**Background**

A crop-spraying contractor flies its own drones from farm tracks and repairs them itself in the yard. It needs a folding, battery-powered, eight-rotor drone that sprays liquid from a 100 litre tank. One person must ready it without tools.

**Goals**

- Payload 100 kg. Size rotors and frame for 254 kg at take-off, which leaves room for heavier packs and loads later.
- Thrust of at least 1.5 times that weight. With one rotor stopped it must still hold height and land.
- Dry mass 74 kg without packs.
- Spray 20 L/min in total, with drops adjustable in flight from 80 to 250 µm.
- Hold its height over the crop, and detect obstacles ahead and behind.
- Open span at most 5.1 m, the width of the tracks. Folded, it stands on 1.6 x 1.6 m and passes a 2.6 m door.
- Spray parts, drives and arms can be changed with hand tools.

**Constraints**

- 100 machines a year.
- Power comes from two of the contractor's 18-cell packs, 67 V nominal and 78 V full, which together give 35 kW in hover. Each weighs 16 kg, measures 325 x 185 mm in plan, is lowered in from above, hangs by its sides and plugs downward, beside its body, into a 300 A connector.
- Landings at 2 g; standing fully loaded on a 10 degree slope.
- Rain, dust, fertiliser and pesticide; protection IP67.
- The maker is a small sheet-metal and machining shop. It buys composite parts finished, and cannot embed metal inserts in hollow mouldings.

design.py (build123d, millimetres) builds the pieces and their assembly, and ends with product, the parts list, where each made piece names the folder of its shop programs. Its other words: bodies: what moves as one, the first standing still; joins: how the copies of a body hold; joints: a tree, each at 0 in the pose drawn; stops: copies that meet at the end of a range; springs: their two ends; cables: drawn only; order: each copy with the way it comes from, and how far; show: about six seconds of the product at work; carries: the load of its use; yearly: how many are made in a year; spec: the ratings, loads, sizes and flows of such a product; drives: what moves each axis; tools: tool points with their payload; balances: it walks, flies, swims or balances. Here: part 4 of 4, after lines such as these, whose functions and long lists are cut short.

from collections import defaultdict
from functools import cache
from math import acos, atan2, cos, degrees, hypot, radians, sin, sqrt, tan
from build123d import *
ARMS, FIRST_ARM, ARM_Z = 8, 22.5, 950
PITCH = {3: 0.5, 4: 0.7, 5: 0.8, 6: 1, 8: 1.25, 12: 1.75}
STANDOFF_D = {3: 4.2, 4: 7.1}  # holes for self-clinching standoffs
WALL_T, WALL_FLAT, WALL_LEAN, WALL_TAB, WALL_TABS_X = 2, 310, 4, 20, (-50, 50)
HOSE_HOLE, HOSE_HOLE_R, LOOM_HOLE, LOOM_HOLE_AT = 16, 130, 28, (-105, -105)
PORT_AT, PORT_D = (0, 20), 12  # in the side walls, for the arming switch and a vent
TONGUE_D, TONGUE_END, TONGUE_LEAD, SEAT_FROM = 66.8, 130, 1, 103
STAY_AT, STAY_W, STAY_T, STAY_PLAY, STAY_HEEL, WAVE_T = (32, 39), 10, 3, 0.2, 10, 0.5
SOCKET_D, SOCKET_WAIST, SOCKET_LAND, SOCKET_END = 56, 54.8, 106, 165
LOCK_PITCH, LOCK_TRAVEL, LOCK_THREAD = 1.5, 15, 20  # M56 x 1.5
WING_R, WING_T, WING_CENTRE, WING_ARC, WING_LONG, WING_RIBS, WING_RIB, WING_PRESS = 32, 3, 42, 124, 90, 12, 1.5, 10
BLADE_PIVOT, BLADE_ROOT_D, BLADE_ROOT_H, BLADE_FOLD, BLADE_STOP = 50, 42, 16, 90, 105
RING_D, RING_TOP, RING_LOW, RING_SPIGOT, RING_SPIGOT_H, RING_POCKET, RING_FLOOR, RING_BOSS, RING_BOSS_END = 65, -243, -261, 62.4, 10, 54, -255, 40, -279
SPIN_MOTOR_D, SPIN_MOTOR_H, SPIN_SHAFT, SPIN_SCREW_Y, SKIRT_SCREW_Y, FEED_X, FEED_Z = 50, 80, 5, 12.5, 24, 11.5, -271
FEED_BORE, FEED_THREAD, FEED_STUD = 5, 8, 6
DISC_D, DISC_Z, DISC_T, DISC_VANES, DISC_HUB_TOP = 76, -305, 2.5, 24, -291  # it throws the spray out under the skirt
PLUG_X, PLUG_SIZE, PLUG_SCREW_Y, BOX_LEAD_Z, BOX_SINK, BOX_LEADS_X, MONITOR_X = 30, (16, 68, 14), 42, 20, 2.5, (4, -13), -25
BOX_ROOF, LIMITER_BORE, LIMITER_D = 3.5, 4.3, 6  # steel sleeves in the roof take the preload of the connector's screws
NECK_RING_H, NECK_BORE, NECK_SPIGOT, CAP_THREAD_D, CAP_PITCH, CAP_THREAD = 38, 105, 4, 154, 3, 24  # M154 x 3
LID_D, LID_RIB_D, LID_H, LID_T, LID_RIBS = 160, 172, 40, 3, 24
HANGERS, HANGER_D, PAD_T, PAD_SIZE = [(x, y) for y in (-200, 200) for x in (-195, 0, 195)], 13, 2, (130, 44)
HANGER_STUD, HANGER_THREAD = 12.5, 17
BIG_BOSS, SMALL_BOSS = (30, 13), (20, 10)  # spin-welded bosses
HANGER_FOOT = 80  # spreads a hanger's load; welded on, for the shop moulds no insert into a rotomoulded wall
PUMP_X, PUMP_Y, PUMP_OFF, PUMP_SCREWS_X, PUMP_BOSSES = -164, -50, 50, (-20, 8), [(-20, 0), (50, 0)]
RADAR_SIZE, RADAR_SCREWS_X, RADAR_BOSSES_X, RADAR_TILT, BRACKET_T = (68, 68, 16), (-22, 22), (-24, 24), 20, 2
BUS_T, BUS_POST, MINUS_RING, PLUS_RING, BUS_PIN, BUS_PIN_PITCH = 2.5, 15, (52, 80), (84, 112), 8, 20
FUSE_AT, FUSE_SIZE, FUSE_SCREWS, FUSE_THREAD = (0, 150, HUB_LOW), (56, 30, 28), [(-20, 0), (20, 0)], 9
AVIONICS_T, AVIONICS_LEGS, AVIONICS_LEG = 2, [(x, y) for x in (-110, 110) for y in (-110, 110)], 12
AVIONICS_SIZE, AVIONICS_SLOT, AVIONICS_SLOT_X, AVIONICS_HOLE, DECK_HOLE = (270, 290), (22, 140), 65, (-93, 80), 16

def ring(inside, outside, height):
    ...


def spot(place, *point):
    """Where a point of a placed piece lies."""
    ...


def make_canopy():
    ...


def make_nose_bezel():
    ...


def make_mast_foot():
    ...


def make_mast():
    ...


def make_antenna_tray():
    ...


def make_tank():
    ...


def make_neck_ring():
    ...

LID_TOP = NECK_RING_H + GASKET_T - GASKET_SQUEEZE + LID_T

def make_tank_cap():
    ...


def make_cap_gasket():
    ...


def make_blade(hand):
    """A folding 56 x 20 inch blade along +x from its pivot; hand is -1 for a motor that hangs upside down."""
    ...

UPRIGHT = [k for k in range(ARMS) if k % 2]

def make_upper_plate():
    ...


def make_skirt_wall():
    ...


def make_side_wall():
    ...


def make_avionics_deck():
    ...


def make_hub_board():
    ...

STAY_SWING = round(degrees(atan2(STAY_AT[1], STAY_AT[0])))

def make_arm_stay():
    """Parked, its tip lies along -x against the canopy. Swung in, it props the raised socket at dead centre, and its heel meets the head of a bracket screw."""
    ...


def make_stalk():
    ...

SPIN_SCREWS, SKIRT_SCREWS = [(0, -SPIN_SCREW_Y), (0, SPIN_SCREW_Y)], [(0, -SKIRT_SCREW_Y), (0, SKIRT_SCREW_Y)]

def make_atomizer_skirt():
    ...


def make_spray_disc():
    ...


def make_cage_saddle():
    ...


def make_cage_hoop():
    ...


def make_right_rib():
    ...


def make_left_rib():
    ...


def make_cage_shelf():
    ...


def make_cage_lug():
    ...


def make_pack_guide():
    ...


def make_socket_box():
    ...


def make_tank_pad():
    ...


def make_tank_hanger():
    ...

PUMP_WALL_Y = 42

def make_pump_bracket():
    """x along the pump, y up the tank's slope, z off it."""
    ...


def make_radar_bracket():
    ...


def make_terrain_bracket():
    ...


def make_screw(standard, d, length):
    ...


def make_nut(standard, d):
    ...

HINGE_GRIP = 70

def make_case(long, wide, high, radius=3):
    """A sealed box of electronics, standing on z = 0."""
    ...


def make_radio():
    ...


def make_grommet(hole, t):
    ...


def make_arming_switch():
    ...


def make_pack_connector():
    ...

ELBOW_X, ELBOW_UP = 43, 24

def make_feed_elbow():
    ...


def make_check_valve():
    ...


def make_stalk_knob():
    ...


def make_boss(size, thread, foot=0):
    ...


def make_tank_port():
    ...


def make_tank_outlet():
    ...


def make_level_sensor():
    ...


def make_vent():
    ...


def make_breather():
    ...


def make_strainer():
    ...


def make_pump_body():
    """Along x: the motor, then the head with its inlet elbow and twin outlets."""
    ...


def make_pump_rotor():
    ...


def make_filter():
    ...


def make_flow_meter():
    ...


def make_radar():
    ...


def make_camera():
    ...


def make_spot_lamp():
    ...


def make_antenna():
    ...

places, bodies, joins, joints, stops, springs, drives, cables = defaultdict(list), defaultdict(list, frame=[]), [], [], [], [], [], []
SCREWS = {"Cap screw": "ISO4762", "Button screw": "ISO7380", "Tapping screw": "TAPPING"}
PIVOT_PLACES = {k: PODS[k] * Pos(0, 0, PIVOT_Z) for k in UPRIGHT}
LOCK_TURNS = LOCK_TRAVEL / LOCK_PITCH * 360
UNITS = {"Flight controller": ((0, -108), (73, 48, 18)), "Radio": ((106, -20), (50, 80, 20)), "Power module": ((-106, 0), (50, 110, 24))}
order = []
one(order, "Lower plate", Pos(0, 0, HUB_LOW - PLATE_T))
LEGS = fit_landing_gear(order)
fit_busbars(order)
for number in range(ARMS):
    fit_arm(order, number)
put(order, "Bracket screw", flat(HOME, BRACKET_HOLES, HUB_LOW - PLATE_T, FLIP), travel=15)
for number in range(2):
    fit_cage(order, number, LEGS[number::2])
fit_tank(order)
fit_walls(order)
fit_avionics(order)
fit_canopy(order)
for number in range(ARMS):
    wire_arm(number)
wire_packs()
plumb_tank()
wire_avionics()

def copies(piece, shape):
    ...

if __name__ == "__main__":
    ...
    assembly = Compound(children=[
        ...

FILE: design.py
        *copies("Atomizer skirt", make_atomizer_skirt()),  # Atomizer skirt
        *copies("Feed elbow", make_feed_elbow()),  # Feed elbow
        *copies("Spray disc", make_spray_disc()),  # Spray disc
        *copies("Stalk", make_stalk()),  # Stalk
        *copies("Black screw M3x6", make_screw("ISO7380", 3, 6)),  # Black screw M3x6
        *copies("Check valve", make_check_valve()),  # Check valve
        *copies("Black screw M6x45", make_screw("ISO4762", 6, 45)),  # Black screw M6x45
        *copies("Stalk knob", make_stalk_knob()),  # Stalk knob
        *copies("Upper blade", make_blade(1)),  # Upper blade
        *copies("Bracket screw", make_screw("ISO7380", 6, 14)),  # Bracket screw
        *copies("Cage hoop", make_cage_hoop()),  # Cage hoop
        *copies("Right rib", make_right_rib()),  # Right rib
        *copies("Left rib", make_left_rib()),  # Left rib
        *copies("Cage shelf", make_cage_shelf()),  # Cage shelf
        *copies("Pack guide", make_pack_guide()),  # Pack guide
        *copies("Socket box", make_socket_box()),  # Socket box
        *copies("Pack connector", make_pack_connector()),  # Pack connector
        *copies("Connector sleeve", ring(LIMITER_BORE, LIMITER_D, BOX_ROOF)),  # Connector sleeve
        *copies("Cage lug", make_cage_lug()),  # Cage lug
        *copies("Cage saddle", make_cage_saddle()),  # Cage saddle
        *copies("Tank", make_tank()),  # Tank
        *copies("Neck ring", make_neck_ring()),  # Neck ring
        *copies("Tank boss M8", make_boss(BIG_BOSS, 8, HANGER_FOOT)),  # Tank boss M8
        *copies("Tank boss M5", make_boss(SMALL_BOSS, 5)),  # Tank boss M5
        *copies("Tank outlet", make_tank_outlet()),  # Tank outlet
        *copies("Tank port", make_tank_port()),  # Tank port
        *copies("Level sensor", make_level_sensor()),  # Level sensor
        *copies("Breather", make_breather()),  # Breather
        *copies("Strainer", make_strainer()),  # Strainer
        *copies("Tank cap", make_tank_cap()),  # Tank cap
        *copies("Cap gasket", make_cap_gasket()),  # Cap gasket
        *copies("Filter", make_filter()),  # Filter
        *copies("Flow meter", make_flow_meter()),  # Flow meter
        *copies("Pump bracket", make_pump_bracket()),  # Pump bracket
        *copies("Pump", make_pump_body()),  # Pump
        *copies("Pump rotor", make_pump_rotor()),  # Pump rotor
        *copies("Radar bracket", make_radar_bracket()),  # Radar bracket
        *copies("Radar", make_radar()),  # Radar
        *copies("Terrain bracket", make_terrain_bracket()),  # Terrain bracket
        *copies("Tank pad", make_tank_pad()),  # Tank pad
        *copies("Hanger washer", ring(8.4, 24, PAD_T)),  # Hanger washer
        *copies("Tank hanger", make_tank_hanger()),  # Tank hanger
        *copies("Side wall", make_side_wall()),  # Side wall
        *copies("Arming switch", make_arming_switch()),  # Arming switch
        *copies("Thin nut M12", make_nut("ISO4035", 12)),  # Thin nut M12
        *copies("Skirt wall", make_skirt_wall()),  # Skirt wall
        *copies("Vent", make_vent()),  # Vent
        *copies("Wall grommet", make_grommet(STANDOFF_D[4], WALL_T)),  # Wall grommet
        *copies("Upper plate", make_upper_plate()),  # Upper plate
        *copies("Arm stay", make_arm_stay()),  # Arm stay
        *copies("Wave washer", ring(4.3, 9, WAVE_T)),  # Wave washer
        *copies("Black screw M4x14", make_screw("ISO7380", 4, 14)),  # Black screw M4x14
        *copies("Avionics deck", make_avionics_deck()),  # Avionics deck
        *copies("Deck grommet", make_grommet(DECK_HOLE, AVIONICS_T)),  # Deck grommet
        *copies("Hub board", make_hub_board()),  # Hub board
        *copies("Flight controller", make_case(*UNITS["Flight controller"][1])),  # Flight controller
        *copies("Radio", make_radio()),  # Radio
        *copies("Power module", make_case(*UNITS["Power module"][1])),  # Power module
        *copies("Canopy", make_canopy()),  # Canopy
        *copies("Nose bezel", make_nose_bezel()),  # Nose bezel
        *copies("Camera", make_camera()),  # Camera
        *copies("Spot lamp", make_spot_lamp()),  # Spot lamp
        *copies("Mast foot", make_mast_foot()),  # Mast foot
        *copies("Mast", make_mast()),  # Mast
        *copies("Antenna tray", make_antenna_tray()),  # Antenna tray
        *copies("Antenna", make_antenna()),  # Antenna
        *copies("Button screw M3x6", make_screw("ISO7380", 3, 6)),  # Button screw M3x6
        *copies("Button screw M3x8", make_screw("ISO7380", 3, 8)),  # Button screw M3x8
        *copies("Button screw M4x10", make_screw("ISO7380", 4, 10)),  # Button screw M4x10
        *copies("Button screw M4x12", make_screw("ISO7380", 4, 12)),  # Button screw M4x12
        *copies("Button screw M4x8", make_screw("ISO7380", 4, 8)),  # Button screw M4x8
        *copies("Button screw M5x10", make_screw("ISO7380", 5, 10)),  # Button screw M5x10
        *copies("Button screw M5x16", make_screw("ISO7380", 5, 16)),  # Button screw M5x16
        *copies("Button screw M5x8", make_screw("ISO7380", 5, 8)),  # Button screw M5x8
        *copies("Button screw M8x16", make_screw("ISO7380", 8, 16)),  # Button screw M8x16
        *copies("Cap screw M3x30", make_screw("ISO4762", 3, 30)),  # Cap screw M3x30
        *copies("Cap screw M4x10", make_screw("ISO4762", 4, 10)),  # Cap screw M4x10
        *copies("Cap screw M4x55", make_screw("ISO4762", 4, 55)),  # Cap screw M4x55
        *copies("Cap screw M5x16", make_screw("ISO4762", 5, 16)),  # Cap screw M5x16
        *copies("Cap screw M5x30", make_screw("ISO4762", 5, 30)),  # Cap screw M5x30
        *copies("Cap screw M5x60", make_screw("ISO4762", 5, 60)),  # Cap screw M5x60
        *copies("Cap screw M8x20", make_screw("ISO4762", 8, 20)),  # Cap screw M8x20
        *copies("Lock nut M4", make_nut("ISO10511", 4)),  # Lock nut M4
        *copies("Lock nut M8", make_nut("ISO10511", 8)),  # Lock nut M8
        *copies("Standoff M3x8", ring(3, STANDOFF_D[3], 8)),  # Standoff M3x8
        *copies("Standoff M4x12", ring(4, STANDOFF_D[4], 12)),  # Standoff M4x12
        *copies("Standoff M4x18", ring(4, STANDOFF_D[4], 18)),  # Standoff M4x18
        *copies("Tapping screw 3.5x9.5", make_screw("TAPPING", 3.5, 9.5)),  # Tapping screw 3.5x9.5
        *copies("Tapping screw 4.2x16", make_screw("TAPPING", 4.2, 16)),  # Tapping screw 4.2x16
    ])

ALU, SHEET, STEEL = "aluminium 6061-T6", "aluminium 5052-H32", "stainless steel 303"
BLACK, ANODISED, CARBON, DARK, GREY = "#2b2b2c paint", "#2b2b2c anodised aluminium", "#46433f plastic", "#333335 plastic", "#a9a9a9 plastic"


def made(folder, material, finish, **more):
    return {"folder": folder, "material": material, "finish": finish, **more}


def bought(name, material, finish, grams, *threads):
    return {"bought": name, "material": material, "finish": finish, "grams": grams, **({"threads": list(threads)} if threads else {})}


def thread(male, d, start, end, pitch=None):
    return {"male": male, "d": d, "pitch": pitch or PITCH[d], "from": start, "to": end}


MOTOR = "frameless outrunner motor 138 x 25 with potted stator, 45 rpm/V, 78 V, 170 A peak"
SPINNER = "sealed brushless motor 50 x 80 with driver, 78 V 300 W, 15000 rpm"
PUMP = "sealed brushless motor with driver and self-priming flexible-impeller pump head, 78 V 200 W, 12 L/min at 2 bar"
pieces = {
    "Lower plate": made("lower_plate", ALU, "#4a4a4a anodised aluminium"),
    "Upper plate": made("upper_plate", ALU, ANODISED),
    "Skirt wall": made("skirt_wall", SHEET, "#77777a anodised aluminium"),
    "Side wall": made("side_wall", SHEET, ANODISED),
    "Canopy": made("canopy", "ASA", GREY),
    "Nose bezel": made("nose_bezel", "PA12", DARK),
    "Mast foot": made("mast_foot", ALU, "aluminium", threads=[thread(True, 12, (0, 0, -12), (0, 0, -2), 1)]),
    "Mast": made("mast", "aluminium 7075-T6", ANODISED),
    "Antenna tray": made("antenna_tray", ALU, "#e2331f anodised aluminium"),
    "Minus busbar": made("minus_busbar", "copper", "tin"),
    "Plus busbar": made("plus_busbar", "copper", "tin"),
    "Avionics deck": made("avionics_deck", SHEET, ANODISED),
    "Hub board": made("hub_board", "FR4", "green plastic"),  # conformally coated after test
    "Root bracket": made("root_bracket", ALU, ANODISED),
    "Lock cradle": made("lock_cradle", ALU, ANODISED),
    "Arm stay": made("arm_stay", ALU, ANODISED),
    "Root socket": made("root_socket", ALU, ANODISED, threads=[thread(True, SOCKET_D, (0, 0, TONGUE_END - 2), (0, 0, SOCKET_END), LOCK_PITCH)]),
    "Lock sleeve": made("lock_sleeve", ALU, ANODISED, threads=[thread(False, SOCKET_D, (0, 0, TONGUE_END), (0, 0, TONGUE_END + LOCK_THREAD), LOCK_PITCH)]),
    "Stop collar": made("stop_collar", "ASA", DARK),
    "Latch wing": made("latch_wing", "PA6-GF30", DARK),
    "Wing spring": made("wing_spring", "stainless steel 304", "stainless steel"),
    "Motor base": made("motor_base", "aluminium A356", BLACK),  # heat treated to T6 before machining
    "Clamp cap": made("clamp_cap", ALU, ANODISED),
    "Bearing retainer": made("bearing_retainer", ALU, "aluminium"),
    "Outer spacer": made("outer_spacer", ALU, "aluminium"),
    "Inner spacer": made("inner_spacer", ALU, "aluminium"),
    "Rotor spacer": made("rotor_spacer", ALU, "aluminium"),
    "End washer": made("end_washer", STEEL, "stainless steel"),
    "Rotor cap": made("rotor_cap", ALU, ANODISED),
    "Motor shaft": made("motor_shaft", STEEL, "stainless steel"),
    "Propeller hub": made("propeller_hub", "aluminium 7075-T6", ANODISED),
    "Top plate": made("top_plate", "aluminium 7075-T6", ANODISED),
    "Blade bush": made("blade_bush", STEEL, "stainless steel"),
    "Pod tray": made("pod_tray", "PA6-GF30", DARK),
    "Rain cover": made("rain_cover", "PA6-GF30", DARK),
    "Lamp hood": made("lamp_hood", "ASA", DARK),
    "Stalk fork": made("stalk_fork", SHEET, ANODISED),
    "Stalk": made("stalk", "PA6-GF30", DARK),
    "Atomizer ring": made("atomizer_ring", ALU, "aluminium"),
    "Atomizer skirt": made("atomizer_skirt", "PP", DARK),
    "Spray disc": made("spray_disc", "acetal (POM)", DARK),
    "Leg": made("leg", ALU, "#141414 paint"),
    "Cross brace": made("cross_brace", ALU, "#141414 paint"),
    "Skid": made("skid", "aluminium 7075-T6", "#141414 anodised aluminium"),
    "Skid cap": made("skid_cap", "rubber EPDM", "black rubber"),
    "Tee half": made("tee_half", ALU, "aluminium"),
    "Leg saddle": made("leg_saddle", ALU, ANODISED),
    "Cage saddle": made("cage_saddle", ALU, ANODISED),
    "Cage hoop": made("cage_hoop", SHEET, BLACK),
    "Right rib": made("right_rib", SHEET, BLACK),
    "Left rib": made("left_rib", SHEET, BLACK),
    "Cage shelf": made("cage_shelf", SHEET, BLACK),
    "Cage lug": made("cage_lug", ALU, "#6c6a66 anodised aluminium"),
    "Pack guide": made("pack_guide", "PA6-GF30", DARK),
    "Socket box": made("socket_box", "PA12", DARK),
    "Tank": made("tank", "HDPE", "#e4e4e4 plastic"),  # a UV-stabilised grade, as are caps, skirts and discs
    "Neck ring": made("neck_ring", "HDPE", "#e4e4e4 plastic", threads=[thread(True, CAP_THREAD_D, (0, 0, NECK_RING_H - CAP_THREAD), (0, 0, NECK_RING_H), CAP_PITCH)]),
    "Tank cap": made("tank_cap", "PP", DARK, threads=[thread(False, CAP_THREAD_D, (0, 0, LID_TOP - LID_H), (0, 0, LID_TOP - LID_T - 7), CAP_PITCH)]),
    "Cap gasket": made("cap_gasket", "foam", "black rubber"),
    "Tank pad": made("tank_pad", ALU, "#4a4a4a anodised aluminium"),
    "Tank hanger": made("tank_hanger", "aluminium 7075-T6", "aluminium", threads=[thread(True, 8, (0, 0, -HANGER_STUD), (0, 0, -2.5))]),
    "Pump bracket": made("pump_bracket", SHEET, ANODISED),
    "Radar bracket": made("radar_bracket", SHEET, "aluminium"),
    "Terrain bracket": made("terrain_bracket", SHEET, "aluminium"),
    "Arm tube": bought("woven carbon tube 50 x 45 x 1300, cut and drilled to order", "carbon fibre", CARBON, 750),
    "Upper blade": bought("folding propeller blade 56 x 20 CCW, carbon laminate on a foam core", "carbon fibre", "#3d3d3e plastic", 250),
    "Lower blade": bought("folding propeller blade 56 x 20 CW, carbon laminate on a foam core", "carbon fibre", "#3d3d3e plastic", 250),
    "Blade washer": bought("PTFE thrust washer 20 x 36 x 1", "PTFE", DARK, 1.5),
    "Friction ring": bought("flat rubber washer 12 x 18 x 1.5, 70 Shore A", "rubber EPDM", "black rubber", 0.3),
    # A bought unit of several materials is listed by its main one
    "Stator": bought(MOTOR, "copper", "copper", 1230),
    "Magnet ring": bought(MOTOR, "mild steel S235", BLACK, 560),
    "Bearing outer ring": {"bought": "BEARING 6003"},
    "Bearing inner ring": {"bought": "BEARING 6003"},
    "Speed controller": bought("potted sensorless speed controller 78 V 180 A, CAN, with fused outputs 78 V and 5 V", ALU, BLACK, 380),
    "Arm lamp": bought("sealed LED navigation lamp 5 V 1 W", "PC", "#48484a plastic", 10),
    "Hinge pin": bought("shoulder screw ISO 7379 10 x 70 M8, 12.9, zinc flake", "alloy steel 42CrMo4", "zinc steel", 58, thread(True, 8, (0, 0, -HINGE_GRIP), (0, 0, -HINGE_GRIP - 13))),
    "Hinge bush": bought("flanged bronze bush 10 x 12, faced to 5.5 long", "phosphor bronze", "bronze", 3),
    "Cradle pin": bought("slotted spring pin ISO 8752 8 x 65, martensitic stainless", "stainless steel 420", "stainless steel", 15),
    "Clocking pin": bought("slotted spring pin ISO 8752 5 x 8, martensitic stainless", "stainless steel 420", "stainless steel", 0.7),
    "Wave washer": {"bought": "DIN137 M4", "finish": BLACK},
    "Bracket screw": {"bought": "ISO7380 M6x14", "finish": BLACK},  # class 10.9, black zinc flake, 10 N m
    "Blade bolt": {"bought": "ISO4762 M8x30", "finish": "zinc steel"},  # class 10.9, zinc flake, 22 N m on the bush
    "Black screw M4x14": {"bought": "ISO7380 M4x14", "finish": BLACK},
    "Washer M10": {"bought": "ISO7089 M10", "finish": "stainless steel"},
    "Thin nut M12": {"bought": "ISO4035 M12x1", "finish": "stainless steel"},
    "Thin nut M16": {"bought": "ISO4035 M16x1.5", "finish": "stainless steel"},
    "Black screw M4x10": {"bought": "ISO7380 M4x10", "finish": BLACK},
    "Black screw M6x40": {"bought": "ISO4762 M6x40", "finish": BLACK},
    "Black screw M6x45": {"bought": "ISO4762 M6x45", "finish": BLACK},
    "Black screw M3x6": {"bought": "ISO7380 M3x6", "finish": BLACK},
    "Hood screw": {"bought": "TAPPING 4.2x16", "finish": BLACK},
    "Hanger washer": bought("large washer ISO 7093, 8.4 x 24 x 2", "stainless steel 304", BLACK, 6),
    "Atomizer motor": bought(SPINNER, ALU, BLACK, 290, *(thread(False, 3, (x, y, RING_FLOOR), (x, y, RING_FLOOR + 8)) for x, y in SPIN_SCREWS)),
    "Atomizer motor rotor": bought(SPINNER, "stainless steel 304", "stainless steel", 140, thread(False, 3, (0, 0, DISC_Z + DISC_T), (0, 0, DISC_Z + DISC_T + 8))),
    "Feed elbow": bought("long swivel push-in elbow M8 with sealing ring, for 8 mm hose", "acetal (POM)", DARK, 8, thread(True, FEED_THREAD, (0, 0, 0), (0, 0, -FEED_STUD))),
    "Check valve": bought("inline anti-drip check valve for 8 mm hose, with snap-on clip", "acetal (POM)", DARK, 16),
    "Stalk knob": bought("wing knob M6", "PA6-GF30", "#5a5a5c plastic", 16, thread(False, 6, (0, 0, 0), (0, 0, 12))),
    "Pump": bought(PUMP, "PP", DARK, 480, *(thread(False, 5, (x, PUMP_WALL_Y - BRACKET_T, 0), (x, PUMP_WALL_Y - BRACKET_T - 10, 0)) for x in PUMP_SCREWS_X)),
    "Pump rotor": bought(PUMP, "stainless steel 316", "stainless steel", 150),
    "Filter": bought("line filter 100 mesh for 12 mm hose, stud M5", "PP", DARK, 70, thread(True, 5, (0, 0, 0), (0, 0, -8))),
    "Flow meter": bought("turbine flow meter 5 V, 20 L/min, stud M5", "PP", DARK, 55, thread(True, 5, (0, 0, 0), (0, 0, -8))),
    "Level sensor": bought("capacitive level probe 5 V, M12 x 1 with seal", "PP", DARK, 60, thread(True, PORT_D, (0, 0, 0), (0, 0, -8), 1)),
    "Vent": bought("membrane vent plug M12 x 1", "PP", DARK, 5, thread(True, PORT_D, (0, 0, 0), (0, 0, -8), 1)),
    "Breather": bought("tank breather with umbrella valve, M12 x 1 with seal, 30 L/min at 5 mbar", "PP", DARK, 6, thread(True, PORT_D, (0, 0, 0), (0, 0, -8), 1)),
    "Tank port": bought("spin-weld port M12 x 1", "HDPE", "#e4e4e4 plastic", 6, thread(False, PORT_D, (0, 0, BIG_BOSS[1]), (0, 0, 0), 1)),
    "Strainer": bought("filler strainer basket 105 mm", "PP", "white plastic", 30),
    "Tank outlet": bought("spin-weld barb for 12 x 9 hose, with ear clamp", "HDPE", "#e4e4e4 plastic", 3),
    "Tank boss M8": bought("spin-weld boss, 80 mm flange, with M8 insert", "HDPE", "#e4e4e4 plastic", 32, thread(False, 8, (0, 0, BIG_BOSS[1]), (0, 0, 1.5))),
    "Tank boss M5": bought("spin-weld boss with M5 insert", "HDPE", "#e4e4e4 plastic", 4, thread(False, 5, (0, 0, SMALL_BOSS[1]), (0, 0, 1.5))),
    "Radar": bought("sealed 24 GHz radar module 12 V 2 W, CAN", "PC", "#6a6a6c plastic", 90, *(thread(False, 4, (x, 0, 0), (x, 0, 8)) for x in RADAR_SCREWS_X)),
    "Camera": bought("sealed 1080p camera module 12 V 2 W", "glass", "#15151a plastic", 12),
    "Spot lamp": bought("sealed LED spot lamp 12 V 3 W", "PC", "white plastic", 10),
    "Antenna": bought("GNSS receiver and compass 5 V 1 W", "ASA", DARK, 70),
    "Flight controller": bought("flight controller for sprayers, 5 V 3 W, two CAN buses", ALU, BLACK, 90),
    "Radio": bought("fan-cooled control and video radio 12 V 8 W", ALU, BLACK, 110),
    "Power module": bought("isolated converter 78 V to 12 V 10 A with pack monitor, CAN", ALU, BLACK, 200),
    "Fuse block": bought("sealed fuse block, 3 ways, 80 V 5 A each, with M4 inserts", "PBT-GF30", DARK, 45, *(thread(False, 4, (x, y, 0), (x, y, FUSE_THREAD)) for x, y in FUSE_SCREWS)),
    "Bus socket": bought("keyed anti-spark connector pair, right-angle, 2 poles, 180 A", "copper", "#d9a514 plastic", 40),
    "Bus post": bought("insulating post M5 x 15", "PBT-GF30", "#a02820 plastic", 6, thread(False, 5, (0, 0, 0), (0, 0, 6.5)), thread(False, 5, (0, 0, BUS_POST), (0, 0, BUS_POST - 6.5))),
    "Cable lug": bought("45 degree crimp lug 50 mm2 M8, barrel sleeved", "copper", "copper", 20),
    "Pack connector": bought("finger-proof blade connector for 18-cell packs, 78 V 300 A", "brass C260", "#d8c9a3 paint", 110,
                             *(thread(False, 4, (0, y, -BOX_ROOF), (0, y, -BOX_ROOF - 8)) for y in (-PLUG_SCREW_Y, PLUG_SCREW_Y))),
    "Connector sleeve": bought("spacer sleeve for M4, 4.3 x 6 x 3.5", STEEL, "stainless steel", 0.4),
    "Grommet": bought("rubber grommet 28 x 22", "rubber EPDM", "black rubber", 3),
    "Deck grommet": bought("rubber grommet 16 x 10", "rubber EPDM", "black rubber", 1),
    "Wall grommet": bought("rubber grommet 7 x 3.5", "rubber EPDM", "black rubber", 0.2),
    "Hose union": bought("bulkhead union M16 x 1.5 for 8 mm hose", "acetal (POM)", DARK, 6, thread(True, HOSE_HOLE, (0, 0, 0), (0, 0, -14), 1.5)),
    "Arming switch": bought("sealed latching push switch 12 mm, 12 V 2 A", "PA6", "red plastic", 4, thread(True, PORT_D, (0, 0, 0), (0, 0, -12), 1)),
}
for name in places:
    kind, _, size = name.rpartition(" ")
    standard = {**SCREWS, "Lock nut": "ISO10511", "Standoff": "STANDOFF"}.get(kind)
    if name not in pieces:
        pieces[name] = {"bought": f"{standard} {size}", "finish": "stainless steel"}

# Screws that go into a tapped hole are bought self-locking; the patch is dry, so it harms no plastic. Those that only take a lock nut or the wing knob are plain.
PLAIN_SCREWS = ("Button screw M4x12", "Black screw M4x14", "Cap screw M4x55", "Black screw M6x45")
for name, piece in pieces.items():
    if piece.get("bought", "").startswith(("ISO4762", "ISO7380")) and name not in PLAIN_SCREWS:
        piece["bought"] += " with nylon patch DIN 267-28"

EVERY, PEAK_THRUST = range(1, ARMS + 1), 549
WINGS = [j["name"] for j in joints if j["name"].startswith("wing")]


def pose(wings=0, sleeves=0, blades=0, arms=0, stalks=0):
    return {**{w: wings for w in WINGS}, **{f"sleeve {k}": sleeves for k in EVERY}, **{f"arm {k}": arms for k in EVERY},
            **{f"blade {k}{side}": way * blades for k in EVERY for side, way in (("a", 1), ("b", -1))}, **{f"stalk {n + 1}": stalks for n in range(len(UPRIGHT))}}


product = {
    "name": "Folding eight-rotor crop sprayer, 100 litres",
    "yearly": 100,
    "pieces": pieces,
    "bodies": bodies,
    "joins": joins,
    "joints": sorted(joints, key=lambda j: ["arm", "rotor", "stalk", "blade", "disc", "sleeve", "wing", "stay", "pump"].index(j["name"].split()[0])),
    "stops": stops,
    "springs": springs,
    "drives": drives,
    # Rails. 78 V, 540 A: two 18-cell packs, by their connectors and 50 mm2 leads, to the busbars; from there one anti-spark socket and
    #   two 16 mm2 leads to each speed controller (170 A peak), three phases to its motor, and fused outputs to its lamp and atomizer.
    #   The main fuses, cell protection and thermistors are inside the packs, which are not drawn: the cages are empty.
    # 78 V, 3 x 5 A: the ninth socket to the fuse block; from there to both pumps and the power module, which also reads the packs' monitors.
    # 12 V, 4 A: power module to the hub board, which feeds radars, spot lamps and the radio; the radio feeds the camera.
    # 5 V, 1 A: the hub board's regulator, to the flight controller, its antenna, both flow meters and the level probe.
    # One CAN bus runs from the flight controller through the hub board to the speed controllers, pumps and radars.
    # The second runs to the power module, and brings the flight controller the packs' charge, cell voltages and temperatures.
    # The arming switch carries the 12 V enable line of every speed controller and pump: open, it cuts all drives.
    # Leads of several cores are drawn as one cable, and hoses as cables: 12 x 9 from the tank to the pumps, 8 x 6 to the atomizers
    "cables": cables,
    "order": order,
    "balances": True,
    "tools": [{"on": "Tank-1", "at": [0, 0, 630], "payload_kg": 100}],
    # Each 16 kg pack hangs on the two guides of its cage, and its own latches catch under them.
    "carries": [{"on": ["Tank-1"], "newtons": 1000}, *({"on": [f"Pack guide-{n}", f"Pack guide-{n + 1}"], "newtons": 160} for n in (1, 3))],
    "show": [
        {"move": {d["joint"]: 1440 for d in drives}, "seconds": 3, "steady": True},
        {"move": pose(WING_PRESS, 0, BLADE_FOLD, 0, 80), "seconds": 0.7},
        {"move": pose(WING_PRESS, LOCK_TURNS, BLADE_FOLD, 0, 80), "seconds": 0.5},
        {"move": pose(WING_PRESS, LOCK_TURNS, BLADE_FOLD, 90, 80), "seconds": 1.6},
        {"move": {**pose(0, LOCK_TURNS, BLADE_FOLD, 90, 80), **{f"stay {k}": STAY_SWING for k in EVERY}}, "seconds": 0.3}],
    "spec": {
        "grams": 74000, "volts": 78, "watts": 35000,
        "ip": 67,
        "loads": [*({"on": f"Propeller hub-{k}", "newtons": PEAK_THRUST, "way": [0, 0, 1]} for k in (1, 2)),
                  *({"in": vessel, "bar": 0.1} for vessel in ("Tank-1", "Tank cap-1", "Tank cap-2", "Tank cap-3"))],  # vented: its own head at 2 g
        "flows": [{"of": "water", "bar": 2, "bore": 4.5, "in": spot(pivot, ELBOW_X, 0, FEED_Z + ELBOW_UP - 3), "out": spot(pivot, FEED_X, 0, RING_BOSS_END + 4)}
                  for pivot in PIVOT_PLACES.values()]},
}
